We've got an integrator that fits out army depots, and they want an unarmed four-wheeled reconnaissance robot they can adapt to one site at a time. It follows a patrol route on its own, stops, looks round and sends video. Think 50 a year. The routes run over tarmac, gravel and mown grass that it mustn't tear up, with 75 mm stones lying about, in rain and dust up to 45 °C. Service roads climb at 8°, short ramps at 15°, and it has to stay put on those ramps facing either way with the power off. It should do 10 km/h and last an eight-hour shift, half driving at walking pace, half standing and watching.

It has to get through 1.2 m gates even while steering, pass under a 2 m barrier whatever the cameras are doing, and turn round in one sweep on a 6.5 m road. Keep it under 230 kg empty for the tail lift. The long-range cameras need to sit at 1.5 m or higher, pick out a person at 100 m by day and night, look all round without ever unwinding, and cover from the ground 3.5 m away to straight overhead. The integrator adds up to 20 kg of its own kit inside, on M6 threads spaced 150 mm along and 100 mm across, and wants to reach that and the fuses without lifting the body off. Supply is 48 V, with 2.3 kW rated load in total. There must be a stop button outside that cuts the drives.

Build cost should land near €45,000, and I don't want more than €25,000 in tooling. We're a normal special-vehicle builder: sheet metal, welding, machining, plastics and electronics in house, with outside firms for castings, mouldings, gears, heat treatment and coating.

---

**What the site asks of the machine**

I start from a 180 kg mass budget. The pieces come to about 205 kg, so with 20 kg of kit I size for 226 kg, or 2,217 N. Grass drags at roughly 7% of that, 155 N. An 8° road needs 2,217 × sin 8° + 155 = 464 N at the tyres, a 15° ramp about 725 N. Structure is sized for bumps of 3 g.

**Turning without tearing grass**

Four fixed wheels steered like a tank are the simplest layout. To turn on the spot they must overcome about 552 N m of scrub at a friction of 0.8. Over a 720 mm track that is 767 N forward on one side and 767 N back on the other, more than any climb asks, and it all goes into the turf. So the front wheels steer and the rear axle drives through an open differential.

The wheelbase is 1,245 mm. The inner wheel turns 35° and the outer 28°, because the steering arms point inward. The rear axle's middle then runs on a 2.06 m radius, and the nose corner sweeps about 2.9 m. Turf tyres 457 mm across carry the frame over the stones.

**One motor or two**

Two wheel motors would drop the differential, but need two sealed motors, two controllers and two brakes for the same pull. The cost aim decides for one 48 V, 2 kW motor with two spur stages, 88/20 and 85/17, 22:1 together.

At 6.4 N m rated and 95% efficiency the axle gets 133 N m: 582 N at the tyres, and twice that for a short time. At 3,000 rpm the robot runs 3.3 m/s. The gears and half shafts are 42CrMo4, with hardened teeth. The gear case is milled 6061 in two halves, pocketed for weight. It stands 50 mm left of the middle, which leaves motor, brake and encoder their length on the right.

The spring-applied brake gives 16 N m, so 16 × 22 / 0.2285 = 1,540 N at the tyres against the drive's 1,170 N peak. It therefore holds whatever the drive can climb. When it slips, each half shaft sees about 185 N m, and the hub key bears 16,800 N / (26 × 2.5 mm) = 259 MPa, just below the yield of about 275 for normalised C45 as thick as the hub. The brake's tolerance and the key's chamfers can use up that margin, so the rear hubs must change to quenched and tempered 42CrMo4.

**Keeping four wheels on the ground**

Independent rear suspension needs jointed drive shafts. A rigid axle keeps them straight, so I hang it on a V-shaped trailing frame with one ball 455 mm ahead, a Panhard rod and two coil-overs. A 13 mm anti-roll bar steadies the tall body. In front, each side has two welded wishbones. Wheel rates come out close: 40 × (105/200)² = 11 N/mm in front and 6.4 × (630/455)² = 12 N/mm behind.

Each rear wheel hangs on a 6205 bearing. At 3 g it sees about 2.3 kN, against a static rating near 7.8 kN.

**Steering effort**

A free wheel rolls round its kingpin, so standing still leaves mainly the twist of the tyre's contact patch, about 20 N m a wheel. The gear motor's 10 N m on a 15 mm pinion radius pushes the rack with 667 N. Through an 88 mm lever that is 59 N m for both wheels, and 15 N m of peak gives 88 N m. At full lock the levers are 45 and 88 mm and work like 60 mm on both wheels, which leaves 40 N m rated and 60 N m peak. The pinion turns ±166°, which moves the rack 43.5 mm; the guides stop it at 44.

**Eyes at 1.65 m**

Cameras on the body would sit near 0.8 m. A telescopic mast adds sliding seals and cost for height that nobody asked for. A fixed 80 × 3 mm aluminium mast puts the tilt axis at 1,653 mm. Head and sensors load its foot with roughly 130 N m per g, or 10 MPa. The tower round it is only a cover, with a foam-filled 5 mm gap at the neck, so body movement doesn't reach the cameras.

The head carries a zoom camera on one side and a thermal camera on the other. They balance about the tilt shaft: some 4.4 kg standing 20 mm off the axis needs 0.9 N m, and the worm motor with its 3:1 gears gives 5 and locks itself. Pan has 6 N m for seal drag and slopes, which I put at 2 N m. It turns on two 6005 bearings, and a slip ring lets it turn endlessly. Encoders read both axes directly, so gear play is measured.

**Frame and skin at fifty a year**

The frame is S235 box tube, 30 × 40 × 2 mm, sawn and welded in a jig with laser-cut plates. Two rails each side, 168 mm apart in height, leave the 26 kg battery a low place between the axles; it slides in from the right.

Injection moulds for a body this size would use up the tooling money. Hand laminating needs cheap moulds but many hours. Vacuum-formed ABS, 3 mm thick, needs one raised tool per form, so the shapes have draft and open undersides and are trimmed on the router. The tower is formed in halves and bonded. Sensor hoods, head covers and board box have bosses and pockets that forming can't make, so they are printed in PA12, and so is the small visor. Brackets and trays are laser-cut and folded, and round parts are turned.

Wheels, dampers, motors, brake, differential insert, battery, lidars, cameras and controllers are bought.

**Electronics and leads**

An aluminium tray with sealed end walls closes a bay above the frame. The electronics stand there on a shelf with four rubber mounts. Leads leave through split entries that pass their plugs. The tower's six leads part at a connector in the rear wall, and five of them climb inside the mast. Motor, brake and encoder leads have slack down to the moving axle. The stop button drops the contactor, the drive's enable and the brake's supply, and cuts steering and head motors; the cameras stay on.

A hatch in the right shoulder opens over two payload rails, whose six M6 nuts lie on the 150 × 100 mm grid. Fuses and board box stand further in and are reached through the same opening. Key switch and charger have their fuses on the battery, behind the right side panel.

**Order of assembly**

1. Weld and coat the frame.
2. Build the gearbox, bolt on the motor and then the brake, whose release yoke covers two motor screws. Add axle tubes, shafts and hubs.
3. Hang both suspensions and fit the steering.
4. Fit battery, bay, shelf and mast, and plug in the tower leads.
5. Lower shell and tower over the mast, then fit hatch cover and side panels.
6. Add sensors, hood and head on the mast, and the wheels last.

**Check against the brief**

The model that follows still lacks the front brakes that I ask for under parking, the stronger rear hubs and the wider gaps at the rear coil-overs, and that holds up its release. The limits under gates and 48 V are settings, which go in before the first patrol.

- Gates, 1.2 m: met by width, 933 mm straight and about 1,080 mm at full lock. A bend driven at full lock sweeps 1.3 m, though, so in a gate it steers more gently. The route program keeps to a radius of 6 m or more there, which sweeps 6.60 − 5.53 = 1.07 m but needs a straighter run-up. That leaves 65 mm a side for errors in its path, to be tested.
- Barrier, 2 m: met. 1,713 mm, and 1,768 mm when a tilting sunshield's corner stands highest.
- Road, 6.5 m: met at about 5.8 m.
- Mass, 230 kg: met by the parts' sum of about 205 kg without front brakes, though that is 14% over my budget. To be weighed with them.
- Stones, 75 mm: met at rest, where the gear case clears 128 mm and the front bulkhead 148 mm. Not shown at full bump: the bulkhead keeps 93 mm there before tyre squash, which may take 18 mm at most. The tyre's squash at 3 g has to be worked out; if it is more, longer front bump rubbers must shorten the stroke.
- 10 km/h: met at 48 V, with 11.7 km/h; a nearly empty battery gives less, which is to be tested. 10 km/h takes about 41 V, so if the battery's supplier states a lower voltage under load, the gearing must be made longer. Climbs: met by pull, 8° within the rated 582 N and 15° only with the short-time pull; grip to be tested.
- Parking on 15°: the brake holds it. Only the rear wheels are braked, so nose downhill it needs grip of about 0.6. Missed on wet grass. The open differential also means that both rear tyres must grip. So both front wheels must get spring-applied brakes as well: with all four wheels held, the grip needed falls to tan 15° = 0.27, which is to be tested on wet grass. Their torque has to be worked out, steering must wait until they are released, the stop button's 5 A circuit must be uprated for their coils, and they cost money, mass and current.
- Shift: about 275 W on average, 2.2 kWh of the battery's 3.7; the front brakes' coils add to that while it drives. To be tested.
- Camera height: met by both cameras on the head, 1.6 m even at full bump. Pan is endless and tilt runs −30° to +90°, which reaches the ground 2.9 m away: met.
- Following a route by itself, sending video, person at 100 m, weather and heat, and wear on the grass: to be tested.
- 20 kg of kit, its M6 grid, access to it and the stop button: met. The fuses lie about 70 mm inboard of the hatch, so reaching them past the kit is to be tested.
- 48 V and 2.3 kW: met with a limit on the drive. The model's ratings add up to 2.27 kW, but the front brakes' coils will need more than the 30 W left, and with the drive motor's losses everything at full load at once would draw more than 2.3 kW. So the drive controller is set to take 1,900 W at most. All other loads share the converter's 360 W, for which it draws 400 W at an assumed 90% efficiency: 2,300 W together. Of those 360 W, 90 W are left for the coils. An 8° road at 10 km/h takes only 464 N × 2.78 m/s = 1,290 W at the tyres, 68% of the drive's limit. The total draw is to be measured.
- Cost and tooling: not costed, so neither €45,000 nor €25,000 is shown; both sums, front brakes included, are due before release. Formed covers, stock tube and the single drive motor serve them.

Two more weak spots. The differential is ordered for 450 N m peak, which its supplier must confirm. At extreme axle roll, I estimate only 3 mm between tyre and coil-over and 1 mm between damper and bracket. Welding tolerances can close both gaps, so before release the bracket must be cut back and the coil-over moved inboard.

design.py (build123d, millimetres) builds the pieces and their assembly, and ends with product, the parts list, where each made piece names the folder of its shop programs. Its other words: bodies: what moves as one, the first standing still; joins: how the copies of a body hold; joints: a tree, each at 0 in the pose drawn; loops: pins that close a linkage; couples: gears, screws, belts and cables; rolls: how it runs on the floor; springs: their two ends; cables: drawn only; order: each copy with the way it comes from, and how far; show: about six seconds of the product at work; along: threaded on before the wire is fixed; bends: pressed aside as the other moves; yearly: how many are made in a year; spec: the ratings, loads, sizes and flows of such a product; drives: what moves each axis; tools: tool points with their payload; unit: two parts of one bought reducer or screw. Part 1 of 6:

FILE: design.py
"""Four-wheeled reconnaissance robot: steered front wheels, a driven rear axle, a sensor tower and a pan-tilt head.

x runs from the front axle toward the tail, -y is the robot's left, z is the height above the floor.
"""

import math
from functools import cache

from build123d import *


# ---------------------------------------------------------------- main sizes
WHEELBASE = 1245
TRACK = 720
TYRE_D, TYRE_W = 457, 215
AXLE_Z = TYRE_D / 2
DECK_Z, NECK_Z, HOOD_Z = 776, 1287, 1470
PAN_X, PAN_Z, TILT_Z = 1090, 1553, 1653
SIDES = (-1, 1)  # left, right
CLEAR = {3: 3.4, 4: 4.5, 5: 5.5, 6: 6.6, 8: 9, 10: 11, 12: 13.5, 16: 17.5}  # clearance holes, ISO 273
PITCH = {3: 0.5, 4: 0.7, 5: 0.8, 6: 1, 8: 1.25, 10: 1.5, 12: 1.75, 16: 2}
WASHERS = {4: (4.3, 9, 0.8), 6: (6.4, 12, 1.6), 8: (8.4, 16, 1.6), 10: (10.5, 20, 2)}  # ISO 7089: bore, outside, thickness
O_RING_SEAT = (3.2, 2.8)  # for a cord of 2, squeezed by a fifth: over the shaft's diameter, and depth
FOAM_T, FOAM_GAP = 1.5, 1  # foam and felt seals, free and fitted
EDGE_BREAK = 0.3  # off cut edges that a hand meets
DOWEL_FLOAT = 1  # the second of two dowels enters a slot of its own width, so much longer toward the first
BEND_R, BACKLASH = 1.5, 0.06  # in sheet thicknesses; in modules, off each tooth

# ---------------------------------------------------------------- skin
SKIN = 3  # wall of the formed covers, in ABS where a boatyard would laminate
DRAFT = math.tan(math.radians(3))
SIDE_Y, LIP_Y = 425, 450  # half widths over the side panels and over the flares
SILL_Z = 348
SEAM, SEAM_R = 1.2, 10
RIM_GAP, GLUE_LINE = 0.1, 0.15  # trimmed rims stand so far off what they meet, and off each other
SHELL_FOOT_Z = 330  # of the loft, far below the trimmed edge
# Guide rows of the shell: x; half widths at lip, flare root and waist; heights of flare root, shoulder, ridge and centre line
SHELL_ROWS = [
    (-268, 320, 305, 280, 440, 468, 470, 470),
    (-263, 355, 340, 310, 478, 515, 522, 522),
    (-255, 395, 378, 345, 517, 560, 572, 572),
    (-236, 425, 405, 368, 560, 598, 618, 600),
    (-200, 442, 420, 380, 602, 632, 648, 606),
    (-150, 449, 427, 385, 634, 660, 670, 630),
    (-90, 450, 428, 385, 654, 680, 694, 672),
    (-30, 450, 428, 385, 662, 689, 703, 692),
    (30, 450, 427, 392, 658, 693, 707, 703),
    (90, 450, 425, 408, 642, 695, 712, 711),
    (150, 450, 426, 420, 610, 697, 717, 718),
    (210, 450, 427, 425, 566, 700, 722, 724),
    (270, 450, 428, 425, 550, 704, 728, 730),
    (335, 450, 428, 425, 551, 708, 735, 737),
    (405, 450, 428, 425, 555, 714, 744, 746),
    (480, 450, 428, 425, 559, 721, 754, 756),
    (560, 450, 428, 425, 563, 728, 764, 766),
    (640, 450, 428, 425, 566, 735, DECK_Z, DECK_Z),
    (720, 450, 428, 425, 569, 742, DECK_Z, DECK_Z),
    (800, 450, 428, 425, 572, 749, DECK_Z, DECK_Z),
    (875, 450, 428, 425, 575, 756, DECK_Z, DECK_Z),
    (945, 450, 428, 425, 582, 761, DECK_Z, DECK_Z),
    (1010, 450, 426, 423, 592, 764, DECK_Z, DECK_Z),
    (1065, 450, 425, 416, 632, 767, DECK_Z, DECK_Z),
    (1125, 450, 422, 406, 662, 769, DECK_Z, DECK_Z),
    (1190, 450, 419, 399, 680, 768, DECK_Z, DECK_Z),
    (1255, 450, 418, 398, 683, 764, DECK_Z, DECK_Z),
    (1315, 450, 418, 399, 676, 757, DECK_Z, DECK_Z),
    (1375, 450, 418, 401, 664, 746, 752, 748),
    (1432, 449, 418, 402, 652, 732, 736, 731),
    (1482, 442, 410, 396, 641, 715, 719, 716),
    (1513, 426, 389, 373, 632, 690, 697, 697),
    (1529, 407, 362, 342, 626, 657, 662, 662),
    (1537, 388, 336, 316, 622, 629, 630, 630),
    (1554, 366, 320, 298, 610, 616, 617, 617),
    (1563, 347, 306, 286, 591, 597, 598, 598),
    (1566, 335, 297, 277, 568, 574, 575, 575),
    (1568, 329, 291, 271, 544, 550, 551, 551),
    (1570, 323, 285, 265, 520, 526, 527, 527),
]
SHOULDER_Y, VALLEY_Y, RIDGE_Y, DECK_Y = 300, 245, 195, 140
# Trim lines, seen from the side (x, z)
FRONT_ARCH = [(-232, 531), (-175, 575), (-109, 602), (-30, 612), (41, 603), (110, 578), (168, 541)]
FRONT_ARCH_FOOT = [FRONT_ARCH[-1], (219, 476), (245, 405), (256, SILL_Z)]
SEAM_LINE = [(184, 583), (1076, 638)]
REAR_ARCH = [(1110, 595), (1186, 624), (1255, 633), (1353, 621), (1439, 601), (1520, 574)]
REAR_ARCH_FOOT = [(952, SILL_Z), (961, 418), (991, 490), (1040, 547), REAR_ARCH[0]]
# Guide line of the flare's root on the side panel: down from the front wing, along the sill, up round the rear arch
FLARE_LINE = [(100, 642), (150, 610), (210, 566), (280, 512), (345, 472), (415, 442), (495, 421), (577, 408), (660, 399), (744, 393), (810, 390), (860, 388), (892, 387),
              (910, 387), (919, 393), (921, 410), (924, 438), (932, 475), (950, 520), (978, 562), (1015, 598), (1065, 632), (1125, 662), (1180, 680)]
FLARE_RAMP = [(-10, -1.2), (-2, 0.3), (5, 3), (10, 7.5), (14, 14), (19, 20), (26, 24), (35, 25)]  # in from that line, out from the panel
PANEL_BOLTS = [(414, 482), (644, 482), (874, 482), (760, 404)]
PANEL_SCREWS = [(222, 577), (289, 580), (672, 604), (801, 612), (938, 620)]
SONARS, SONAR_D, SONAR_L = [(346, 565), (851, 597)], 14, 18
NOSE_LIDAR_X, NOSE_LIDAR_D = -186, 64
VISOR_X, VISOR_Z, VISOR_HALF, VISOR_H = (-230, -45), 654, 70, (20, 40)  # tip and tail; underside; heights at tip and tail
STOP_AT, STOP_SLOPE, STOP_HOLE = (1392, 743.6), 19, 16.25
DECK_HOLE = 150  # the mast's flange passes it
SADDLE_X, SADDLE_Z = (-95, 1340), (640, 730)  # bonded blocks under the shell's ends, and their undersides
SADDLE_L, SADDLE_W = 30, 316
INSERT_D, INSERT_L = 8, 10  # the hole for a heat-set insert M6, and its length
STRIP_X, STRIP_T, STRIP_LEGS, STRIP_ANGLE = (210, 950), 1.5, (16, 16), 11.8  # the seam's strip: below and above the seam, and the lean of the shell there
STRIP_SLOT, STRIP_SLOT_DROP, PANEL_PAD_D = (12, 6), 9, 24
HATCH, HATCH_R = (335, 805, 250, 385), 20  # the service opening in the right shoulder, in plan
HATCH_COVER, HATCH_TAPE, WELL_NUT_D = (315, 825, 222, 408), (1, 8), 9.5
HATCH_SCREWS = [(x, y) for x in range(345, 800, 150) for y in (234, 398)]

# Tower in plan, about the pan axis: nose x, tail x, half width at the crease, half width at the tail, tail radius
TOWER_FOOT = (-333, 160, 128, 100, 40)
TOWER_NECK = (-126, 88, 106, 90, 36)
HOOD_PLAN = (-125, 92, 106, 90, 36)
CREASE_X = -8
TOWER_H = NECK_Z - DECK_Z
RING_T, NECK_PLAY, NECK_SEAL_W = 10, 5, 7  # bonded rings in the tower's foot and neck; foam fills the play round the mast
FOOT_SCREWS = [(x, side * y) for x, y in ((-265, 40), (-150, 92), (0, 105), (125, 72)) for side in SIDES]
HOOD_EDGE_R = 12
WINDOW_X, WINDOW_Z = -62, (1386, 1449)  # rear edge, sill and lintel of the lidar's window
JAMB = [(WINDOW_X, 110), (WINDOW_X, 76), (-73, 70), (-73, 0)]  # its back wall in plan, which steps forward round the pillars
JAMB_HOLE, LIDAR_PLAY = (82, 1417, 5), 0.5  # y, z and diameter of a socket in each jamb
EYE_RING, EYE_BOSS_D, MICROPHONE_D, MEMBRANE = (46, 2), 34, 6, (12, 0.3)  # the raised ring round the front camera; the bosses inside
ROOF_HOLE, ROOF_GASKET_W = (142, 9), 4
BUMPER_X, BUMPER_Z, BUMPER_HALF, BUMPER_H, BUMPER_DEPTH, BUMPER_R = 1496, 484, 345, 150, 100, 52
BUMPER_SCREW_Y, BUMPER_RIM_GAP = 120, 1.5  # it seats on two posts, with its rim clear of the tail plate
SERVICE, SERVICE_D, SERVICE_HOLE = {"Key switch": (645, 525), "Charging socket": (680, 525)}, 19, 28  # sunk in the right flank, behind the wheels and flares

# ---------------------------------------------------------------- frame
TUBE = (30, 40, 2)  # width, height, wall
TUBE_R = 1.5  # outer corners, in walls
RAIL_Y, LOW_Z, TOP_Z = 105, 332, 540  # centres of the rails
INNER_Y, OUTER_Y = RAIL_Y - TUBE[0] / 2, RAIL_Y + TUBE[0] / 2
BELLY_Z, FLOOR_Z, CEILING_Z, FRAME_Z = (z + side * TUBE[1] / 2 for z in (LOW_Z, TOP_Z) for side in SIDES)
FRAME_X, LOW_END_X, TAIL_PLATE_T = -213, 910, 2
TAIL_X = BUMPER_X - TAIL_PLATE_T
POST_X, BRACE_X, OUTRIGGER_X, DAMPER_BEAM_X = (-188, 250, 790), 870, (292, 915), 1440
LINER_T, SPLASH_T, CARRIER_T, NOSE_PLATE_T, WELD_NUT_HOLE, RIVET_HOLE = 1.5, 1, 4, 3, 10.5, 9
LINER_ARCH_Z = 455  # the rear liners' edge clears motor and brake at the axle's full bump and roll
PLUG_WELD_D = 6.6  # holes that the weld fills
CLINCH_NUTS = {4: (5.4, 7.9, 2), 6: (8.7, 11, 4)}  # hole, body, height
CLINCH_HOLE = {d: hole for d, (hole, _, _) in CLINCH_NUTS.items()}
LINER_Y, CARRIER_Y = OUTER_Y + LINER_T, SIDE_Y - SKIN - STRIP_T - CARRIER_T
APRON, APRON_W = [(-227, 296), (-255, 490)], 294  # foot and top of the black front plate
HANGER_PLATE_X, HANGER_PLATE_Z, HANGER_PLATE, HANGER_PLATE_T = SADDLE_X[0], 395, (112, 82, 85), 6  # the pale plate in the front arch: foot, top, height
HANGER_BOLTS, HANGER_STRAP_BOLTS = [(-32, 40), (32, 40)], [(0, 25), (0, 67)]
STRAP_W, STRAP_T, STRAP_FLANGE, STRAP_SCREW = 24, 3, 30, 20
STRAP_Y = (LINER_Y + HANGER_PLATE_T, LINER_Y)
STRAP_Z = (HANGER_PLATE_Z + 10, CEILING_Z)
BATTERY_X, BATTERY, BATTERY_FOOT, TRAY_T = 513, (450, 400, 110), 4, 2
BATTERY_BOLTS = [(x, side * 212) for side in SIDES for x in (-150, 150)]
BATTERY_PLUGS, BATTERY_PLUG_L, FUSED_PLUG_L = (-70, -30, 30, 70), 14, 45  # plus, minus, key switch, charger; along its right end
BUFFER_X, BUFFER_H, RIVET_HEAD = (420, 780), 20, 1.5
BAY_X, BAY_T, BAY_GAP, BAY_SEAL = (278, 929), 1.5, 6.5, (8, 8, 8)  # the electronics bay: its end walls, their gap to the shell; the edge seal's width, bulb and grip
BAY_Z = FRAME_Z + BAY_T  # its floor
PAYLOAD_Y, PAYLOAD_X, PAYLOAD_END = (262, 362), (420, 570, 720), 10  # two rails under the hatch, their M6 nuts, and how far they pass the outriggers
# Split cable entries in that floor, over windows that pass the plugs: place, direction, and the leads that they grip
ENTRIES = {"Front cable entry": ((302, -40), 90, {"nose lidar": 5, "steering encoder": 5, "steering motor": 5}),
           "Rear cable entry": ((902, 20), 90, {"horn": 5, "brake": 5, "encoder": 5, "motor": 14}),
           "Battery cable entry": ((463, 224), 0, {"plus": 9, "minus": 9})}
HOOD_ENTRY, HOOD_LEADS = Location((38, 0, 0), 90), {"lidar": 5, "head": 4, "head video": 4}  # one more in the lidar's plate
ENTRY_PITCH, ENTRY_W, ENTRY_H, ENTRY_WINDOW = 20, 32, 14, 24
TOWER_LEADS = ("lidar", "front camera", "rear camera", "head video", "head", "stop")
COUPLERS_AT, COUPLER_D, SOCKET_H = (-135, 690), 15, 8  # the tower's leads part at the bay's rear wall
TIE_BASE_T, TIE_BORE = 2, 5  # stuck-on cable ties
SHELF_X, SHELF_HALF, SHELF_T = (325, 875), 200, 3
SHELF_Z = BAY_Z + RIVET_HEAD + BUFFER_H + SHELF_T  # top of the equipment shelf
# Units on that shelf: place, size, spacing of the M4 screws in their feet
UNITS = {
    "Router": ((450, -152), (120, 70, 36), (134, 0)),
    "Computer": ((432, 0), (200, 170, 70), (170, 184)),
    "Navigation unit": ((385, 155), (64, 64, 22), (78, 0)),
    "Converter": ((640, -55), (130, 80, 42), (144, 0)),
    "Fuse holder": ((540, 165), (90, 32, 30), (104, 0)),
    "Precharge relay": ((655, 170), (60, 32, 30), (74, 0)),
    "Contactor": ((780, 160), (76, 54, 60), (90, 0)),
    "Traction controller": ((805, 0), (110, 170, 50), (90, 184)),
}
UNIT_FOOT_T = 3
BOX_AT, BOX, BOX_WALL, LID_T, LID_STOP_D, LID_SOCKET_D = (640, 70), (164, 114, 46), 3, 1.5, 5.8, 12
BOX_SCREWS = [(a * (BOX[0] / 2 - 5), b * (BOX[1] / 2 - 5)) for a in SIDES for b in SIDES]
BOARD, BOARD_T, BOARD_Z = (140, 90), 1.6, 12
BOARD_SCREWS = [(a * 65, b * 40) for a in SIDES for b in SIDES]
BOARD_PLUGS = {name: (-50 + 20 * k, y) for y, row in ((35, ("computer", "steering motor", "supply", "contactor", "brake", "stop")),
                                                      (-35, ("steering encoder", "left sonars", "right sonars", "traction", "head", "horn"))) for k, name in enumerate(row)}
HORN_AT, HORN_D, HORN_SOCKET = (1375, 435), 120, 35
MAST_D, MAST_WALL, MAST_FOOT, MAST_BOLT = 80, 3, (170, 160, 12), (65, 60)
MAST_STRIP_T, MAST_FLANGE_D, MAST_FLANGE_T, MAST_PORT_Z = 10, 130, 8, 690
MAST_Z = FRAME_Z + MAST_STRIP_T + MAST_FOOT[2]
SENSOR_PLATE_Z, SENSOR_PLATE_T, SENSOR_BOLT = NECK_Z + 2, 12, 39
PILLAR, PILLAR_H, LIDAR_PLATE_T = 62, (80, 85), 5  # half spacing; lengths below and above the lidar's plate
PILLAR_STUD = (12, 14)
SENSOR_FLOOR_Z = SENSOR_PLATE_Z + SENSOR_PLATE_T
LIDAR_X, LIDAR_Z, LIDAR_D = -65, SENSOR_FLOOR_Z + PILLAR_H[0] + LIDAR_PLATE_T, 103
EYE_Z, EYE_X, EYE_LENS_D, MICROPHONE_Z = 1342, (-82, 54), 24, 1310  # fixed cameras: height, backs of the front and rear one
EYE_HALF, EYE_BRACKET_T, EYE_BOLTS, LIDAR_BOLTS = 17, 2, [(0, -11), (0, 11)], [(0, -30), (0, 30)]

# ---------------------------------------------------------------- wheels
RIM_D, BEAD_D, RIM_W, RIM_T = 275, 254, 178, 2.5  # 10 x 7 inch
DISC_T, PILOT_D, STUD_CIRCLE = 4, 58, 90
STUD_ANGLE = (45, 18)
TREAD_PITCHES, TREAD_DEPTH, TREAD_BLOCK = 52, 6, 19
TREAD_ROWS = [(-110, -64, 0.5, 0), (-59, -22, 0, -5), (-17, 17, 0.5, 5), (22, 59, 0, -5), (64, 110, 0.5, 0)]  # from, to, stagger, kink
HUB_Y, HUB_D, HUB_T = TRACK / 2 - DISC_T, 116, 12  # the face that the wheel bolts to
TIGHT = 0.02  # N7 seats of pressed outer rings
BEARINGS = {6005: (25, 47, 12, 32), 6006: (30, 55, 13, 38), 6204: (20, 47, 14, 28.6), 6205: (25, 52, 15, 33.6), 6804: (20, 32, 7, 23.8)}  # bore, outside, width, inner ring

# ---------------------------------------------------------------- front suspension and steering
PIVOT_Y, KINGPIN_Y, BALL_DZ = 85, 285, 58
FRONT_SWING = (16, -7)  # of the wishbones: 55 mm of bump and 25 of droop at the wheel
BULKHEAD_X, BULKHEAD_T = 60, 5
FORK_PLAY = 0.5  # what goes into a welded fork is so much narrower: room for the coat and the weld's pull; the bolt draws the lugs in
GUSSET, GUSSET_Y, GUSSET_T, TOW_EYE_D = (105, 158), 101, 4, 28  # the front bulkhead's stays, which are the towing eyes too
PIVOT_SLEEVE_L = 2 * BULKHEAD_X - FORK_PLAY
PIVOT_BAR, PIVOT_BAR_L = 25, PIVOT_SLEEVE_L - 2.5
LEG, LEG_X, LEG_ANGLE, LEG_END = (20, 20, 2), 45, 14, 140
WISHBONE_NOSE, BALL_SHANK = (30, 50, 25), 16
KNUCKLE = (72, 32, 40)  # high, across, long
STUB_Y = KINGPIN_Y + KNUCKLE[1] / 2
HUB_BEARING_Y = (317, 361)  # inboard faces of the 6205 and the 6204
RACK_X, ARM_Y, ARM_T, STUD_H = 88, 262, 8, 20  # the arms point inward, so that the inner wheel turns further
TRACK_END_L, PINION_FOOT, EAR_T = 50, -21, 3  # from a track rod's ball to its jam nut; the pinion's lower end; the encoders' ears
RACK_D, RACK_HALF, RACK_BALL_Y, RACK_GAPS = 20, 96, 112, 25
STEER_MODULE, STEER_TEETH = 1.5, 20
RACK_PITCH_LINE = RACK_D / 2 - STEER_MODULE
PINION_X = RACK_X + RACK_PITCH_LINE + STEER_MODULE * STEER_TEETH / 2
RACK_BOX, GUIDE_D, GUIDE_COLLAR, STEER_PLATE_T = (80, 84, 50), 26, 10, 8
RACK_BOX_X = BULKHEAD_X + BULKHEAD_T - PINION_X  # its front face, from the pinion
RACK_BOLTS = [(a * 30, b * 18.5) for a in SIDES for b in SIDES]
STEER_PLATE_BOLTS = [(x, side * 35) for x in (-2, 25) for side in SIDES]
RACK_TRAVEL = RACK_HALF - RACK_BOX[1] / 2 - GUIDE_COLLAR
STEER_TURN, LOCK = 166, (35, 28)  # of the pinion; of the inner and the outer wheel
FORK_W, LUG_T, LUG_H = 35, 4, 26  # between the lugs of a damper's eye
FRONT_DAMPER = [(190, AXLE_Z + BALL_DZ + LEG[1] / 2 + LUG_H), (160, FRAME_Z + 20)]  # y and z of the eyes
DAMPER_D, SPRING_NUT_T, SPRING_DROP = 38, 8, 36  # the upper spring seat lies so far under the eye
DAMPER_BALL = 22  # lets an eye lean by 23 degrees on its bolt
FRONT_BUMP, REAR_BUMP, BUMP_SQUEEZE = 20, 40, 0.45  # bump rubbers on the dampers' rods: free lengths, and the share that they have given at the stroke's end
FRONT_SPRING = {"wire": 7.5, "outer": 56, "active_coils": 7, "free_length": 134, "fitted_length": 120}  # 40 N/mm
REAR_SPRING = {"wire": 5, "outer": 50, "active_coils": 11, "free_length": 196, "fitted_length": 160}  # 6.4 N/mm, centred by the damper's body; both ends bottom at 3 g

# ---------------------------------------------------------------- rear axle
TRAIL_X, REAR_SWING, REAR_LEAN = POST_X[2], (7, -3), 9.4  # the trailing frame's ball; 55 mm of bump and 25 of droop; the roll at which a damper is fully out
TRAIL_NOSE_X, TRAIL_NOSE, TRAIL_ARM, TRAIL_ARM_Y = TRAIL_X + 36, (30, 70, 40), (20, 40, 2), (22, 200)
SHIM_T = 2.5  # beside each trailing end; they are picked to fill what the welding leaves
TRAIL_END_X, TRAIL_END, TRAIL_BOLT_X = WHEELBASE - 112, (76, FORK_W - 2 * SHIM_T, 40), (WHEELBASE - 90, WHEELBASE - 48)
TRAIL_RUN = (TRAIL_END_X - TRAIL_NOSE_X - TRAIL_NOSE[0], TRAIL_ARM_Y[1] - TRAIL_ARM_Y[0])
TRAIL_ANGLE = math.degrees(math.atan2(TRAIL_RUN[1], TRAIL_RUN[0]))
ROD_END_W, TRAIL_LUG_T, BRACKET_T = 32, 6, 6
REAR_DAMPER = [(WHEELBASE + 175, AXLE_Z - 30, TRAIL_ARM_Y[1]), (DAMPER_BEAM_X, CEILING_Z - LUG_H, 185)]  # x, z and y of the eyes; it leans in, clear of a lifted tyre
PANHARD_TAB_X, PANHARD_Y, PANHARD_Z, PANHARD_TAB = 1357, (-136.5, RAIL_Y), AXLE_Z - 22, 40
LINK_X, LINK_Y, LINK_L = WHEELBASE + 60, TRAIL_ARM_Y[1] - FORK_W / 2 - BRACKET_T, 280  # the anti-roll bar's drop links; y is where their studs seat
BAR_D, BAR_ARM, BAR_BEND_R, BAR_KNEE_Y = 13, 150, 26, 127  # 2,000 N m a radian of the axle's roll
BAR_FLAT, BAR_EYE = (30, 0.4 * BAR_D, 1.96 * BAR_D), 13  # its forged ends: length, thickness, width; from the tip to the hole
BAR_BLOCK, BAR_BOLT_X = (56, 12, 20), 18  # half a bearing: length, height, width
BAR_X, BAR_Z = LINK_X - BAR_ARM, CEILING_Z - RIVET_HEAD - BAR_BLOCK[1]
CASE_Y = -50  # the gear case stands to the left, which leaves motor, brake and encoder their length
CASE_ANGLE, CASE_R, CASE_WALL, CASE_ROOM, CASE_HALF = 32, (89, 66), 11, 40, 60
FIRST_MODULE, FIRST_TEETH, FINAL_MODULE, FINAL_TEETH = 1.5, (20, 88), 2, (17, 85)  # 4.4 x 5 = 22 to 1
COUNTER_X = FINAL_MODULE * sum(FINAL_TEETH) / 2
MOTOR_X = COUNTER_X + FIRST_MODULE * sum(FIRST_TEETH) / 2
FINAL_Y, FINAL_W, FIRST_Y, FIRST_W = -28, 20, 23, 15  # where the wheels' faces lie, and their widths
CAGE_D, CAGE_BOLTS = 76, 94
FIRST_HUB = (36, 14)  # diameter, and length inboard of the wheel
MOTOR_D, MOTOR_L, MOTOR_PILOT, MOTOR_BOLTS = 124, 150, 50, 138
END_SHIELD_D, END_SHIELD_T, REAR_JOURNAL_D = 126, 20, 25  # the motor's rear end carries the brake; the heads of the flange's screws pass it
BRAKE_D, BRAKE_L, BRAKE_FLANGE_T, BRAKE_ARMATURE_T = 128, 57.4, 9, 7
BRAKE_DISC_D, BRAKE_DISC_T, BRAKE_HUB_D, BRAKE_HUB_L, BRAKE_BORE = 100, 9, 34, 20, 20
BRAKE_CIRCLE, BRAKE_SCREW_HOLE, BRAKE_SLEEVE_D, BRAKE_LEAD_Z, DUST_RING_END = 112, 6.4, 10, 35, 29
RELEASE_Z, RELEASE_ANGLE, RELEASE_SWING = 50, -10, 12  # the hand release: its pivot, the way that it points, its throw
RELEASE_GAP = 2.7  # its yoke stands so far off the brake, and meets it at the end of the throw
FLANGE_D, FLANGE_T, FLANGE_PILOT, FLANGE_BOLTS, SEAL_FLOOR = 100, 10, 46, 80, 2.5
MOTOR_FLANGE_T, HUB_RECESS, CAP_BEAD_Z = 10, 6, 2.5  # the motor's ears; the seat of the hub's nut; the cap's bead above that
AXLE_TUBE, AXLE_BEARING_Y = (45, 3), 305
SHAFT_Y, SHAFT_END_D, SHAFT_FLATS, SHAFT_KEY_Y = 18, 22, 15, 342  # the half shaft's inner end, from the gear case's middle; its ends, their flats and key

# ---------------------------------------------------------------- head
BASE_Z, BASE_W, BASE_T = LIDAR_Z + PILLAR_H[1], 156, 8
PEDESTAL_Z, PEDESTAL_D, PEDESTAL_BORE, PEDESTAL_H, PEDESTAL_EDGE = BASE_Z + BASE_T, 154, 125, 73, 3
PAN_SEAL, TILT_SEAL, SKIRT_H, SEAL_BOSS = (130, 138, 4), (20, 26, 4), 6, (34, 3)  # lip seals: shaft, seat, width; the table's skirt hangs over the pedestal's neck
TURRET_D, TURRET_FLAT, TURRET_TOP, TURRET_R = 142, 60, 1712, 32
TABLE_Z, TABLE_T, TABLE_LIP = PAN_Z + SKIRT_H, 10, 2
TURRET_Z = TABLE_Z + TABLE_T  # the table's top
COVER_SCREW_Z = 1598
PAN_HUB_D, PAN_HUB_H, PAN_HUB_BOLTS, PAN_BEARING_Z = 70, 59, 59, (14, 45)
TILT_BRACKET_TOP, TILT_BRACKET_W, TILT_BRACKET_T, TILT_PILOT, COVER_BOSS_T = 19, 40, 5, 14, 4
TILT_FOOT, TILT_FOOT_SCREW, TILT_DOWELS = (-70, -32), (18, -47), [(18, -37), (18, -65)]  # where that bracket lies on the right cheek, from the tilt axis
TILT_DOWEL_D, TILT_DOWEL_DEPTH = 4, 6
SPINDLE_BOLTS, SPINDLE_T, PAN_MOTOR_SINK, PAN_SHAFT_L = 40, 5, 6, 25
PAN_TEETH, TILT_TEETH, HEAD_GEAR_W = (24, 72), (20, 60), 8  # module 1, 3 to 1
PAN_RING, PAN_READER_Y, PAN_READER_GAP, PAN_READER_LEAD = (38, 50, 5), -24, 0.4, (0, -29)  # a reader under the table runs round a code ring on the fixed gear
PAN_MOTOR_X = sum(PAN_TEETH) / 2
TILT_MOTOR_ANGLE, TILT_MOTOR_Y, TILT_GEAR_Y = 54, 20, 41  # forward of upright; mounting face; the gears' outer face
TILT_MOTOR_X, TILT_MOTOR_DZ = (sum(TILT_TEETH) / 2 * f(math.radians(-TILT_MOTOR_ANGLE)) for f in (math.sin, math.cos))
CHEEK_Y, CHEEK_T, CHEEK_W, CHEEK_BORE = 43, 12, 60, 27
TILT_SHAFT_HALF = 83
HEAD_BOARD, HEAD_BOARD_Z, HEAD_BOARD_GAP = (84, 52), 1604, 6
HEAD_BOARD_SCREWS = [(a * 25, b * 21) for a in SIDES for b in SIDES]
HEAD_PLUGS = {"slip ring": (-8, -21), "tilt motor": (37, 0), "pan motor": (-37, 0), "pan encoder": (-37, -14), "tilt encoder": (11, -21), "zoom camera": (-10, 21), "thermal camera": (10, 21)}
CAMERA_Y, CAMERA_D, CAMERA_BORE, CAMERA_L, CAMERA_FLAT = 126, 102, 78, 132, 50
CAP_D, CAP_T, BEZEL_T, GASKET_T, CAP_BOLTS, PANE_D, APERTURE = 99.5, 5, 10, 1.5, 91, 66, 58
CAP_SPIGOT, PANE_SEAT, GASKET_GAP = 4, 7, 1.2
CAMERA_ARM, CAMERA_ARM_SCREW = (80, 30, 12), 28
SHIELD_L, SHIELD_T, SHIELD_SCREW = 196, 1.5, 52
SHIELD_LINE = [(-36, SHIELD_T / 2), (28, SHIELD_T / 2), (59, 29), (59, 72), (40, 92)]  # up the side, over the top


# ================================================================ shared features
UP = (Align.CENTER, Align.CENTER, Align.MIN)
DOWN = (Align.CENTER, Align.CENTER, Align.MAX)
X, Y, Z = Vector(1, 0, 0), Vector(0, 1, 0), Vector(0, 0, 1)


def faired(guide):
    """Twice as many points, on the smooth curve that a guide polygon steers."""
    def mix(points, weights):
        return tuple(sum(w * v for w, v in zip(weights, values)) / sum(weights) for values in zip(*points))
    guide = [mix(guide[:2], (2, -1)), *guide, mix(guide[-2:], (-1, 2))]
    out = []
    for k in range(len(guide) - 3):
        out += [mix(guide[k:k + 3], (1, 4, 1)), mix(guide[k:k + 4], (1, 23, 23, 1))]
    return [*out, guide[-2]]


def way_at(points, k):
    """The direction of a row of points at one of them."""
    before, here, after = (Vector(points[min(max(k + n, 0), len(points) - 1)]) for n in (-1, 0, 1))
    return sum((step.normalized() for step in (here - before, after - here) if step.length), Vector()).normalized()


def beside(points, distance):
    """A plane row of points, moved to its right."""
    return [(x + distance * way_at(points, k).Y, y - distance * way_at(points, k).X) for k, (x, y) in enumerate(points)]


def through(points):
    return Edge.make_spline([Vector(p) for p in points], parameters=list(range(len(points))))


def at(origin, z_dir, x_dir=None):
    """The place whose z and x point these ways."""
    return Plane(origin, x_dir=x_dir or (Y if abs(Vector(z_dir).normalized().X) > 0.999 else X if Vector(z_dir).X == 0 else Vector(z_dir).cross(X)), z_dir=z_dir).location


def bolt_circle(d, count=4, start=45):
    return [(d / 2 * math.cos(a), d / 2 * math.sin(a)) for a in (math.radians(start + 360 * k / count) for k in range(count))]


def drilled(mouth, way, d, depth, **more):
    """A hole; more: ream=True, flat=True (a counterbore), milled=True, sink=the countersink's diameter."""
    return {"at": Vector(mouth), "along": Vector(way), "d": d, "depth": depth, **more}


def tapped(mouth, way, d, depth, pitch=None):
    return drilled(mouth, way, d, depth, pitch=pitch or PITCH[d])


def o_ring_seat(mouth, way, shaft):
    return drilled(mouth, way, shaft + O_RING_SEAT[0], O_RING_SEAT[1], milled=True)


def cutters(holes):
    """What these holes take away. A tap drill goes two pitches further than its thread."""
    solids = []
    for hole in holes:
        plane, r = Plane(hole["at"], z_dir=hole["along"]), hole["d"] / 2
        solids.append(Solid.make_cylinder(r, hole["depth"], plane))
        if "pitch" in hole:
            solids.append(Solid.make_cylinder(r - hole["pitch"] / 2, hole["depth"] + 2 * hole["pitch"], plane))
        if "sink" in hole:
            solids.append(Solid.make_cone(hole["sink"] / 2, 0, hole["sink"] / 2, plane))
    return solids


def turned(start, outside, inside=(), edge=0.5):
    """Half the section of a round piece along z, from steps (diameter, where it ends); outer corners get a lead-in."""
    def stairs(steps):
        return [(d / 2, z) for (d, end), begin in zip(steps, [start, *(z for _, z in steps)]) for z in (begin, end)]
    corners, points = [Vector(p) for p in stairs(outside) + stairs(inside or [(0, outside[-1][1])])[::-1]], []
    for before, here, after in zip(corners[-1:] + corners, corners, corners[1:] + corners[:1]):
        a, b = here - before, after - here
        sharp = here.X == 0 or a.cross(b).Z <= 0 or min(a.length, b.length) <= 2 * edge or not edge
        points += [here] if sharp else [here - a.normalized() * edge, here + b.normalized() * edge]
    with BuildSketch(Plane.XZ) as section:
        Polygon(*[(p.X, p.Y) for p in points], align=None)
    return section.sketch


def ring(bore, outside, low, high):
    """A plain ring, for grooves."""
    plane = Plane.XY.offset(low)
    return Solid.make_cylinder(outside / 2, high - low, plane) - Solid.make_cylinder(bore / 2, high - low, plane)


def sleeve(start, outside, inside=(), holes=(), edge=0.5):
    with BuildPart() as piece:
        revolve(turned(start, outside, inside, edge), Axis.Z)
        if holes:
            add(cutters(holes), mode=Mode.SUBTRACT)
    return piece.part


def folded(line, t):
    """The section of sheet that is bent along this middle line (x, z), with an inside radius of 1.5 t."""
    rims, bends = [], []
    for side in SIDES:
        rim = []
        for k, point in enumerate(line):
            way, leg = way_at(line, k), (Vector(line[max(k, 1)]) - Vector(line[max(k, 1) - 1])).normalized()
            rim.append(Vector(point) + Z.cross(way) * (side * t / 2 / way.dot(leg)))
            if 0 < k < len(line) - 1:
                bends.append((rim[-1], BEND_R * t + t * (side * leg.cross(way).Z < 0)))
        rims.append(rim)
    with BuildSketch(Plane.XZ) as section:
        Polygon(*[(p.X, p.Y) for p in rims[0] + rims[1][::-1]], align=None)
        for corner, radius in bends:
            fillet(section.vertices().sort_by_distance(corner)[0], radius)
    return section.sketch


def tube(section, length, mitre=0, holes=()):
    """Box tube from x = 0, both ends cut at the same slant."""
    w, h, wall = section
    with BuildPart() as piece:
        with BuildSketch(Plane.YZ.offset(-w)):
            RectangleRounded(w, h, TUBE_R * wall)
            RectangleRounded(w - 2 * wall, h - 2 * wall, (TUBE_R - 1) * wall, mode=Mode.SUBTRACT)
        extrude(amount=length + 2 * w)
        split(bisect_by=Plane((0, 0, 0), z_dir=X.rotate(Axis.Z, -mitre)))
        split(bisect_by=Plane((length, 0, 0), z_dir=-X.rotate(Axis.Z, -mitre)))
        if holes:
            add(cutters(holes), mode=Mode.SUBTRACT)
    return piece.part


def bar(size, holes):
    """Flat bar from x = 0."""
    with BuildPart() as piece:
        Box(*size, align=(Align.MIN, Align.CENTER, Align.CENTER))
        add(cutters(holes), mode=Mode.SUBTRACT)
    return piece.part


def oblong(x0, x1, y0, y1):
    return [(x0, y0), (x1, y0), (x1, y1), (x0, y1)]


def plate(outline, t, radius=3, circles=(), windows=(), holes=()):
    """Flat plate on z = 0: circles (x, y, diameter) and windows are cut with the outline, holes are drilled."""
    with BuildPart() as piece:
        with BuildSketch() as blank:
            Polygon(*outline, align=None)
            for window in windows:
                Polygon(*window, align=None, mode=Mode.SUBTRACT)
            fillet(blank.vertices(), radius)
            for x, y, d in circles:
                with Locations((x, y)):
                    Circle(d / 2, mode=Mode.SUBTRACT)
        extrude(amount=t, dir=Z)
        if holes:
            add(cutters(holes), mode=Mode.SUBTRACT)
    return piece.part


def tooth_gaps(module, teeth, low, high):
    """What the hob takes from a blank: 20 degree involute gaps, with a tooth on +x."""
    pitch_r, pressure = module * teeth / 2, math.radians(20)
    base, root, tip = pitch_r * math.cos(pressure), pitch_r - 1.25 * module, pitch_r + 1.1 * module

    def flank(r, side):
        roll = math.acos(min(base / r, 1))
        angle = (math.pi / 2 + BACKLASH) / teeth + (math.tan(roll) - roll) - (math.tan(pressure) - pressure)
        return r * math.cos(angle), side * r * math.sin(angle)
    foot = max(base, root + 0.1 * module)
    with BuildPart() as gap:
        with BuildSketch(Plane.XY.offset(low)):
            with BuildLine():
                for side in SIDES:
                    ThreePointArc(flank(foot, side), flank(pitch_r, side), flank(tip, side))
                Polyline(flank(foot, -1), flank(root, -1), flank(root, 1), flank(foot, 1))
                Polyline(flank(tip, -1), (tip + module, 0), flank(tip, 1))
            make_face()
        extrude(amount=high - low, dir=Z)
    return [gap.part.rotate(Axis.Z, 360 * (k + 0.5) / teeth) for k in range(teeth)]


def tip_d(module, teeth):
    return module * (teeth + 2)


def hub_keyway(width, reach):
    return Solid.make_box(reach, width, 200, Plane((0, -width / 2, -100)))


def shaft_keyway(width, length, floor, z):
    """On the +x side of a shaft along z."""
    with BuildPart() as slot:
        with BuildSketch(Plane((floor, 0, z), x_dir=Z, z_dir=X)):
            SlotOverall(length, width)
        extrude(amount=width)
    return slot.part


def hexagon(across, low, high):
    with BuildPart() as prism:
        with BuildSketch(Plane.XY.offset(low)):
            RegularPolygon(across / 2, 6, major_radius=False)
        extrude(amount=high - low)
    return prism.part


# ================================================================ skin
def shell_section(x, lip, root, waist, flare, shoulder, ridge, centre):
    """Across the shell from left to right: lip, flare, waist, shoulder, valley, ridge and deck."""
    k, rise, step = lip / LIP_Y, shoulder - flare, ridge - shoulder
    half = [(lip + DRAFT * (flare - 45 - SHELL_FOOT_Z), SHELL_FOOT_Z), (lip + DRAFT * 45, flare - 90), (lip, flare - 45), (lip - 1, flare - 24), (root, flare - 8),
            (root + 0.35 * (waist - root), flare + 0.12 * rise), (waist, flare + 0.42 * rise), (waist + 0.35 * (k * SHOULDER_Y - waist), flare + 0.78 * rise),
            (k * SHOULDER_Y, shoulder), (k * VALLEY_Y, shoulder + 0.1 * step), (k * RIDGE_Y, ridge), (k * DECK_Y, (ridge + centre) / 2), (k * DECK_Y / 2, centre)]
    return [Vector(x, y, z) for y, z in faired([*((-y, z) for y, z in half), (0, centre), *half[::-1]])]


@cache
def shell_net(wall=0):
    """Rows of points across the body, or so far inside it."""
    net = [shell_section(*row) for row in faired(SHELL_ROWS)]
    lines = list(zip(*net))
    return [[p - way_at(lines[j], i).cross(way_at(row, j)).normalized() * wall for j, p in enumerate(row)] for i, row in enumerate(net)] if wall else net


@cache
def shell_body(wall=0):
    """The whole body as one solid, or the room inside a wall."""
    net, sections = shell_net(wall), []
    for i, points in enumerate(net):
        if i in (0, len(net) - 1):
            points = [Vector(points[len(points) // 2].X, p.Y, p.Z) for p in points]
        sections.append(Wire([through(points), Edge.make_line(points[-1], points[0])]))
    return Solid.make_loft(sections)


def shell_arch(x, wall):
    """Points (y, z) across the body at x, from seam to seam."""
    points = []
    for line in zip(*shell_net(wall)):
        a, b = next(pair for pair in zip(line, line[1:]) if pair[1].X > x)
        points.append(a + (b - a) * ((x - a.X) / (b.X - a.X)))
    return [(p.Y, p.Z) for p in points if p.Z > SEAM_LINE[0][1]]


@cache
def hatch_seats():
    """Point and outward direction of each of the hatch's screws."""
    skin = shell_body().faces().sort_by(SortBy.AREA)[-1]
    return [skin.find_intersection_points(Axis((x, y, DECK_Z), -Z))[0] for x, y in HATCH_SCREWS]


def hatch_column(more=0):
    """Upright through the shoulder, so much outside the opening."""
    x0, x1, y0, y1 = HATCH
    with BuildPart() as column:
        with BuildSketch(Plane.XY.offset(SEAM_LINE[0][1])), Locations(((x0 + x1) / 2, (y0 + y1) / 2)):
            RectangleRounded(x1 - x0 + 2 * more, y1 - y0 + 2 * more, HATCH_R + more)
        extrude(amount=DECK_Z + 20 - SEAM_LINE[0][1])
    return column.part


STOP_SEAT = Location((STOP_AT[0], 0, STOP_AT[1]), (0, STOP_SLOPE, 0))


def shell_trim():
    """What stays of the formed shell, seen from the side."""
    (nose_x, nose_z), (tail_x, tail_z) = FRONT_ARCH[0], REAR_ARCH[-1]
    with BuildSketch(Plane.XZ.offset(LIP_Y + 50)) as kept:
        with BuildLine():
            Spline(*FRONT_ARCH)
            Polyline(FRONT_ARCH[-1], *SEAM_LINE, REAR_ARCH[0])
            Spline(*REAR_ARCH)
            Polyline(REAR_ARCH[-1], (tail_x + 80, tail_z), (tail_x + 80, DECK_Z + 50), (nose_x - 60, DECK_Z + 50), (nose_x - 60, nose_z), FRONT_ARCH[0])
        make_face()
        fillet([v for v in kept.vertices() if (round(v.X), round(v.Y)) in SEAM_LINE], SEAM_R)
    return kept.sketch


def make_upper_shell():
    kept, hatch = shell_trim(), [hatch_column(), *cutters([drilled(seat + out, -out, WELL_NUT_D, SKIN + 2) for seat, out in hatch_seats()])]
    with BuildPart() as shell:
        add(shell_body())
        extrude(kept, amount=2 * LIP_Y + 100, dir=(0, 1, 0), mode=Mode.INTERSECT)
        add(shell_body(SKIN), mode=Mode.SUBTRACT)
        with Locations((PAN_X, 0, DECK_Z)):
            Cylinder(DECK_HOLE / 2, 20, mode=Mode.SUBTRACT)
            with Locations(*FOOT_SCREWS):
                Cylinder(CLEAR[6] / 2, 20, mode=Mode.SUBTRACT)
        with Locations((NOSE_LIDAR_X, 0, VISOR_Z)):
            Cylinder(NOSE_LIDAR_D / 2 + 2, 150, mode=Mode.SUBTRACT)
        with Locations(STOP_SEAT):
            Cylinder(STOP_HOLE / 2, 20, mode=Mode.SUBTRACT)
        add(hatch, mode=Mode.SUBTRACT)
    return shell.part


def hatch_cover_holes():
    return [drilled(seat + out * (FOAM_GAP + SKIN + 1), -out, CLEAR[5], SKIN + 4) for seat, out in hatch_seats()]


def make_hatch_cover():
    (x0, x1, y0, y1), holes = HATCH_COVER, hatch_cover_holes()
    with BuildPart() as cover:
        with BuildSketch(Plane.XY.offset(SEAM_LINE[0][1])), Locations(((x0 + x1) / 2, (y0 + y1) / 2)):
            Rectangle(x1 - x0, y1 - y0)
        extrude(amount=DECK_Z + 20 - SEAM_LINE[0][1])
        add(shell_body(-FOAM_GAP - SKIN), mode=Mode.INTERSECT)
        add(shell_body(-FOAM_GAP), mode=Mode.SUBTRACT)
        add(cutters(holes), mode=Mode.SUBTRACT)
    return cover.part


def make_hatch_tape():
    inner, outer = (hatch_column(more) for more in HATCH_TAPE)
    with BuildPart() as tape:
        add(outer)
        add(inner, mode=Mode.SUBTRACT)
        add(shell_body(-FOAM_T), mode=Mode.INTERSECT)
        add(shell_body(), mode=Mode.SUBTRACT)
    return tape.part


SEAM_WAY = (Vector(SEAM_LINE[1]) - Vector(SEAM_LINE[0])).normalized()
STRIP_AT = Vector(SEAM_LINE[0]) + SEAM_WAY * ((sum(STRIP_X) / 2 - SEAM_LINE[0][0]) / SEAM_WAY.X)
STRIP_LINE = [(-STRIP_LEGS[0], STRIP_T / 2), (0, STRIP_T / 2), (STRIP_LEGS[1], STRIP_T / 2 + STRIP_LEGS[1] * math.tan(math.radians(STRIP_ANGLE)))]


def make_seam_strip():
    """Bonded inside the shell's edge, and clamped between panel and carrier by the seam screws; it has the slots of both sides."""
    with BuildPart() as strip:
        extrude(folded(STRIP_LINE, STRIP_T), amount=(STRIP_X[1] - STRIP_X[0]) / 2, both=True)
        with BuildSketch(), Locations(*((-STRIP_SLOT_DROP, side * (Vector(screw) - STRIP_AT).dot(SEAM_WAY)) for screw in PANEL_SCREWS for side in SIDES)):
            SlotOverall(*STRIP_SLOT, rotation=90)
        extrude(amount=STRIP_T, mode=Mode.SUBTRACT)
    return strip.part


@cache
def panel_body(wall=0):
    """The left panel's form, lying flat: x as on the robot, y its height, z outward from the panel's face."""
    line, levels = faired(FLARE_LINE), []
    for inward, out in beside(FLARE_RAMP, wall):
        edge = [(x, y, out) for x, y in beside(line, inward)]
        foot = [edge[-1], (edge[-1][0], SILL_Z - 30, out), (edge[0][0], SILL_Z - 30, out), edge[0]]
        levels.append(Wire([through(edge), *(Edge.make_line(a, b) for a, b in zip(foot, foot[1:]))]))
    with BuildPart() as form:
        with Locations((sum(x for x, z in SEAM_LINE) / 2, SILL_Z + 160, -wall)):
            Box(1220, 460, 20, align=DOWN)
        add(Solid.make_loft(levels))
    return form.part


def panel_outline():
    top = beside([FRONT_ARCH[-1], *SEAM_LINE, REAR_ARCH[0]], SEAM)
    with BuildSketch() as outline:
        with BuildLine():
            Polyline(*top)
            Spline(*REAR_ARCH_FOOT[:-1], top[-1])
            Line(REAR_ARCH_FOOT[0], FRONT_ARCH_FOOT[-1])
            Spline(top[0], *FRONT_ARCH_FOOT[1:])
        make_face()
        fillet([v for v in outline.vertices() if min(math.dist((v.X, v.Y), end) for end in (top[0], top[-1])) > 1], SEAM_R - SEAM)
    return outline.sketch


PANEL_HOLES = [drilled((x, z, 1), -Z, d, 10) for places, d in ((PANEL_BOLTS, 11), (PANEL_SCREWS, 5.5), (SONARS, SONAR_D + 0.25)) for x, z in places]  # room for the panel to grow in the sun
SERVICE_HOLES = [drilled((x, z, 1), -Z, SERVICE_HOLE, 10) for x, z in SERVICE.values()]


@cache
def make_left_panel():
    outline = panel_outline()
    with BuildPart() as panel:
        add(panel_body())
        extrude(Pos(0, 0, -10) * outline, amount=50, dir=(0, 0, 1), mode=Mode.INTERSECT)
        add(panel_body(SKIN), mode=Mode.SUBTRACT)
        add(cutters(PANEL_HOLES), mode=Mode.SUBTRACT)
    return panel.part


def make_right_panel():
    with BuildPart() as panel:
        add(make_left_panel())
        add(cutters(SERVICE_HOLES), mode=Mode.SUBTRACT)
        mirror(about=Plane.YZ, mode=Mode.REPLACE)
    return panel.part

def tower_plan(nose, tail, half, tail_half, radius):
    """The tower's outline: a rounded prow, a crease at the widest place, two facets and a nearly flat back."""
    with BuildSketch() as plan:
        with BuildLine():
            Bezier((nose, 0), (nose + 0.5 * half * 2 * DRAFT, 0.5 * half), (CREASE_X + 0.55 * (nose - CREASE_X), half), (CREASE_X, half))
            FilletPolyline((CREASE_X, half), (tail - DRAFT * tail_half, tail_half), (tail, 0), radius=radius)
            mirror(about=Plane.XZ)
        make_face()
    return plan.sketch.face()


def inset(plan, by, slopes=(0, 0)):
    """A plan's sizes, less a wall that leans by these slopes at nose and tail."""
    nose, tail, half, tail_half, radius = plan
    return nose + by * math.hypot(1, slopes[0]), tail - by * math.hypot(1, slopes[1]), half - by, tail_half - 0.85 * by, radius - by


def tower_at(height, wall=0):
    slopes = [(b - a) / TOWER_H for a, b in zip(TOWER_FOOT, TOWER_NECK)]
    return tower_plan(*inset([a + slope * height for a, slope in zip(TOWER_FOOT, slopes)], wall, slopes))


def tower_body(wall=0, past=0):
    return Solid.make_loft([Pos(0, 0, z) * tower_at(z, wall).outer_wire() for z in (-past, TOWER_H + past)], ruled=True)


@cache
def make_left_tower_half():
    outside, inside = tower_body(0, -RIM_GAP), tower_body(SKIN, 1)
    with BuildPart() as half:
        add(outside)
        add(inside, mode=Mode.SUBTRACT)
        split(bisect_by=Plane.XZ.offset(GLUE_LINE / 2))
    return half.part


def make_right_tower_half():
    with BuildPart() as half:
        add(make_left_tower_half())
        mirror(about=Plane.XZ, mode=Mode.REPLACE)
    return half.part


def bumper_body(wall=0, past=0):
    """Lying on its open face: x across the robot, y up, z rearward."""
    with BuildPart() as body:
        with BuildSketch(Plane.XY.offset(-past)):
            Rectangle(2 * (BUMPER_HALF - wall + past * DRAFT), BUMPER_H - 2 * (wall - past * DRAFT))
        extrude(amount=BUMPER_DEPTH - wall + past, taper=3)
        fillet(body.edges().filter_by_position(Axis.Z, 1, BUMPER_DEPTH), BUMPER_R - wall)
    return body.part


BUMPER_HOLES = [drilled((side * BUMPER_SCREW_Y, 0, BUMPER_DEPTH + 1), -Z, CLEAR[8], 10) for side in SIDES]


def make_rear_bumper():
    outside, inside = bumper_body(), bumper_body(SKIN, 1)
    with BuildPart() as bumper:
        add(outside)
        add(inside, mode=Mode.SUBTRACT)
        split(bisect_by=Plane.XY.offset(BUMPER_RIM_GAP))
        add(cutters(BUMPER_HOLES), mode=Mode.SUBTRACT)
    return bumper.part


def make_visor():
    """The peak over the nose lidar, bonded to the bonnet."""
    (tip, tail), forms = VISOR_X, []
    for wall in (0, SKIN):
        with BuildPart() as form:
            with BuildSketch(Plane.XY.offset(VISOR_Z - wall)) as plan:
                with Locations(((tip + tail) / 2, 0)):
                    Rectangle(tail - tip - 2 * wall, 2 * (VISOR_HALF - wall))
                fillet(plan.vertices().group_by(Axis.X)[0], 60 - wall)
                fillet(plan.vertices().group_by(Axis.X)[-1], 30 - wall)
            extrude(amount=60)
            split(bisect_by=Plane((tip, 0, VISOR_Z + VISOR_H[0] - wall), z_dir=(VISOR_H[1] - VISOR_H[0], 0, tip - tail)))
            fillet(form.faces().sort_by(Axis.Z)[-1].edges(), 12 - wall)
        forms.append(form.part)
    with BuildPart() as visor:
        add(forms[0])
        add(forms[1], mode=Mode.SUBTRACT)
        add(shell_body(), mode=Mode.SUBTRACT)
    return visor.part


SADDLE_HOLES = [[drilled((0, side * (y + STRAP_SCREW), 0), Z, INSERT_D, 20) for side in SIDES] for y in STRAP_Y]


def saddle(k):
    """A block that follows the shell's inside and takes two threaded inserts."""
    with BuildPart() as block:
        Box(SADDLE_L, SADDLE_W, 80, align=UP)
        add(Pos(-SADDLE_X[k], 0, -SADDLE_Z[k]) * shell_body(SKIN), mode=Mode.INTERSECT)
        add(cutters(SADDLE_HOLES[k]), mode=Mode.SUBTRACT)
    return block.part


def make_front_saddle():
    return saddle(0)


def make_rear_saddle():
    return saddle(1)


FOOT_RING_HOLES = [drilled((x, y, RING_T), -Z, INSERT_D, RING_T + 4) for x, y in FOOT_SCREWS]


def make_foot_ring():
    outline = tower_at(RING_T, SKIN)
    with BuildPart() as ring:
        with BuildSketch():
            add(outline)
            with Locations((-55, 0)):
                SlotOverall(320, DECK_HOLE, mode=Mode.SUBTRACT)
        extrude(amount=RING_T, dir=Z)
        add(cutters(FOOT_RING_HOLES), mode=Mode.SUBTRACT)
    return ring.part


def make_neck_ring():
    outline = tower_at(TOWER_H, SKIN)
    with BuildPart() as ring:
        with BuildSketch():
            add(outline)
            Circle(MAST_FLANGE_D / 2 + NECK_PLAY, mode=Mode.SUBTRACT)
        extrude(amount=RING_T, dir=Z)
    return ring.part


def make_neck_seal():
    outside = MAST_FLANGE_D + 2 * NECK_PLAY - RIM_GAP
    return sleeve(0, [(outside, RING_T)], [(outside - 2 * NECK_SEAL_W, RING_T)], edge=0)


@cache
def hood_screws():
    """Point and outward direction of each screw round the hood's foot, the front four first."""
    edges = [e for e in tower_plan(*HOOD_PLAN).edges() if e.center().Y > 0]
    prow, facet, _, back = sorted(edges, key=lambda e: e.center().X)
    found = []
    for edge, share in ((prow, 0.2), (prow, 0.92), (facet, 0.2), (back, 0.4)):
        share = share if (edge @ 0).X < (edge @ 1).X else 1 - share
        point, out = edge @ share, (edge % share).cross(Z)
        found += [(Vector(point.X, side * point.Y, SENSOR_PLATE_T / 2), Vector(out.X, side * out.Y, 0) * math.copysign(1, out.dot(point))) for side in SIDES]
    return found


EYE_BOSSES = [(Vector(x - end * 2 * SKIN, 0, EYE_Z - SENSOR_PLATE_Z), X * end) for end, x in zip(SIDES, HOOD_PLAN)]  # their inner faces, and the way out
MICROPHONE_BOSS = EYE_BOSSES[0][0] + Z * (MICROPHONE_Z - EYE_Z)


@cache
def hood():
    """The sensor hood in one piece; z = 0 is the underside of the sensor plate."""
    forms, top = [], HOOD_Z - SENSOR_PLATE_Z
    for wall in (0, SKIN):
        plan = tower_plan(*inset(HOOD_PLAN, wall))
        with BuildPart() as form:
            extrude(Pos(0, 0, -1 - wall) * plan, amount=top + 1, dir=Z)
            fillet(form.edges().group_by(Axis.Z)[-1], HOOD_EDGE_R - wall)
        forms.append(form.part)
    sill, lintel = (z - SENSOR_PLATE_Z for z in WINDOW_Z)
    holes = [drilled(point + out, -out, CLEAR[3], 6) for point, out in hood_screws()]
    holes += [drilled((0, 0, EYE_Z - SENSOR_PLATE_Z), way, EYE_LENS_D + 0.6, 140) for way in (X, -X)]
    holes += [o_ring_seat(boss, way, EYE_LENS_D) for boss, way in EYE_BOSSES]
    holes += [drilled(MICROPHONE_BOSS, -X, MICROPHONE_D, 20), *(drilled((WINDOW_X, side * JAMB_HOLE[0], JAMB_HOLE[1] - SENSOR_PLATE_Z), X, JAMB_HOLE[2], SKIN / 2) for side in SIDES)]
    back, middle = beside(JAMB, -SKIN), tower_plan(*inset(HOOD_PLAN, SKIN / 2))
    with BuildPart() as inner:  # jambs and lintel close the window round the lidar
        with BuildSketch(Plane.XY.offset(sill + LIDAR_PLAY)):
            Polygon(*JAMB, *back[::-1], align=None)
            mirror(about=Plane.XZ)
        extrude(amount=lintel - sill, dir=Z)
        with BuildSketch(Plane.XY.offset(lintel)):
            Polygon((HOOD_PLAN[0], 0), *back[::-1], (HOOD_PLAN[0], JAMB[0][1]), align=None)
            mirror(about=Plane.XZ)
        extrude(amount=SKIN, dir=Z)
        with Locations((LIDAR_X, 0)):
            Cylinder(LIDAR_D / 2 + LIDAR_PLAY, 2 * top, mode=Mode.SUBTRACT)
        add(cutters([*(drilled(boss, way, EYE_BOSS_D, 10) for boss, way in EYE_BOSSES), drilled(MICROPHONE_BOSS, -X, MEMBRANE[0] + 2, 10)]))
        extrude(middle, amount=top, dir=Z, mode=Mode.INTERSECT)
    with BuildPart() as eye_ring:
        add(cutters([drilled((0, 0, EYE_Z - SENSOR_PLATE_Z), -X, EYE_RING[0], EYE_RING[1] - HOOD_PLAN[0])]))
        add(forms[1], mode=Mode.SUBTRACT)
    with BuildPart() as cover:
        add(forms[0])
        add(forms[1], mode=Mode.SUBTRACT)
        with BuildSketch(Plane.XZ):
            with Locations((WINDOW_X - 50, (sill + lintel) / 2)):
                RectangleRounded(100, lintel - sill, 8)
        extrude(amount=120, both=True, mode=Mode.SUBTRACT)
        with BuildSketch(Plane.XY.offset(top)):
            RectangleRounded(ROOF_HOLE[0], *ROOF_HOLE)
        extrude(amount=-8, mode=Mode.SUBTRACT)
        add([inner.part, eye_ring.part])
        add(cutters(holes), mode=Mode.SUBTRACT)
    return cover.part


def make_front_hood():
    with BuildPart() as half:
        add(hood())
        split(bisect_by=Plane.YZ.offset(CREASE_X - FOAM_GAP / 2), keep=Keep.BOTTOM)
    return half.part


@cache
def make_rear_hood():
    with BuildPart() as half:
        add(hood())
        split(bisect_by=Plane.YZ.offset(CREASE_X + FOAM_GAP / 2))
    return half.part


def seam_gasket(cover, x, k):
    """Self-adhesive foam on the rim of a cover that is parted at x: the lowest stretch, or the one over the crown."""
    seam = Plane.YZ.offset(x + FOAM_GAP / 2)
    rims = cover.faces().filter_by(seam).group_by(Axis.X)[0]
    rim = seam.to_local_coords(rims.filter_by(lambda face: face.center().Y > -1).sort_by(Axis.Z)[k])
    with BuildPart() as gasket:
        extrude(rim, amount=FOAM_T, dir=Z)
    return gasket.part


def make_hood_gasket():
    return seam_gasket(make_rear_hood(), CREASE_X, 0)


def make_roof_gasket():
    with BuildPart() as gasket:
        with BuildSketch():
            RectangleRounded(ROOF_HOLE[0], *ROOF_HOLE)
            offset(amount=ROOF_GASKET_W)
            RectangleRounded(ROOF_HOLE[0], *ROOF_HOLE, mode=Mode.SUBTRACT)
        extrude(amount=FOAM_T)
    return gasket.part


# ================================================================ welded frame
UPPER_RAIL_HOLES = [drilled((SADDLE_X[1] - FRAME_X, TUBE[0] / 2, 0), -Y, RIVET_HOLE, TUBE[0] + 4), *(drilled((x - FRAME_X, 0, TUBE[1] / 2), -Z, RIVET_HOLE, 8) for x in BUFFER_X),
                    *(drilled((BAR_X + end * BAR_BOLT_X - FRAME_X, 0, -TUBE[1] / 2), Z, RIVET_HOLE, 8) for end in SIDES)]
POST_H = CEILING_Z - FLOOR_Z
PAYLOAD_RAIL_X = OUTRIGGER_X[0] - PAYLOAD_END
PAYLOAD_RAIL_HOLES = [drilled((x - PAYLOAD_RAIL_X, 0, LEG[1] / 2), -Z, d, depth) for places, d, depth in ((OUTRIGGER_X, CLEAR[6], LEG[1] + 3), (PAYLOAD_X, RIVET_HOLE, 8)) for x in places]
# The cutting list: section, length, mitre, holes
CUTS = {
    "upper rail": (TUBE, TAIL_X - FRAME_X, 0, UPPER_RAIL_HOLES),
    "lower rail": (TUBE, LOW_END_X - FRAME_X),
    "post": (TUBE, POST_H),
    "brace": ((TUBE[1], TUBE[0], TUBE[2]), POST_H * math.sqrt(2), -45),
    "cross tube": (TUBE, 2 * INNER_Y),
    "outrigger": (TUBE, CARRIER_Y - OUTER_Y, 0, [drilled((y - OUTER_Y, 0, TUBE[1] / 2), -Z, RIVET_HOLE, 8) for y in PAYLOAD_Y]),
    "payload rail": (LEG, OUTRIGGER_X[1] + PAYLOAD_END - PAYLOAD_RAIL_X, 0, PAYLOAD_RAIL_HOLES),
    "damper beam": (TUBE, TRAIL_ARM_Y[1] + 35 - OUTER_Y),
    "carrier stay": (LEG, CARRIER_Y - OUTER_Y),
    "panhard hanger": ((*TUBE[:2], 3), CEILING_Z - PANHARD_Z - 20),
    "wishbone leg": (LEG, (LEG_END - PIVOT_BAR / 2) / math.cos(math.radians(LEG_ANGLE)), LEG_ANGLE),
    "trailing arm": (TRAIL_ARM, math.hypot(*TRAIL_RUN), TRAIL_ANGLE),
}


def make_upper_rail():
    return tube(*CUTS["upper rail"])


def make_lower_rail():
    return tube(*CUTS["lower rail"])


def make_post():
    return tube(*CUTS["post"])


def make_brace():
    return tube(*CUTS["brace"])


def make_cross_tube():
    return tube(*CUTS["cross tube"])


def make_outrigger():
    return tube(*CUTS["outrigger"])


def make_damper_beam():
    return tube(*CUTS["damper beam"])


def make_carrier_stay():
    return tube(*CUTS["carrier stay"])


def make_panhard_hanger():
    return tube(*CUTS["panhard hanger"])
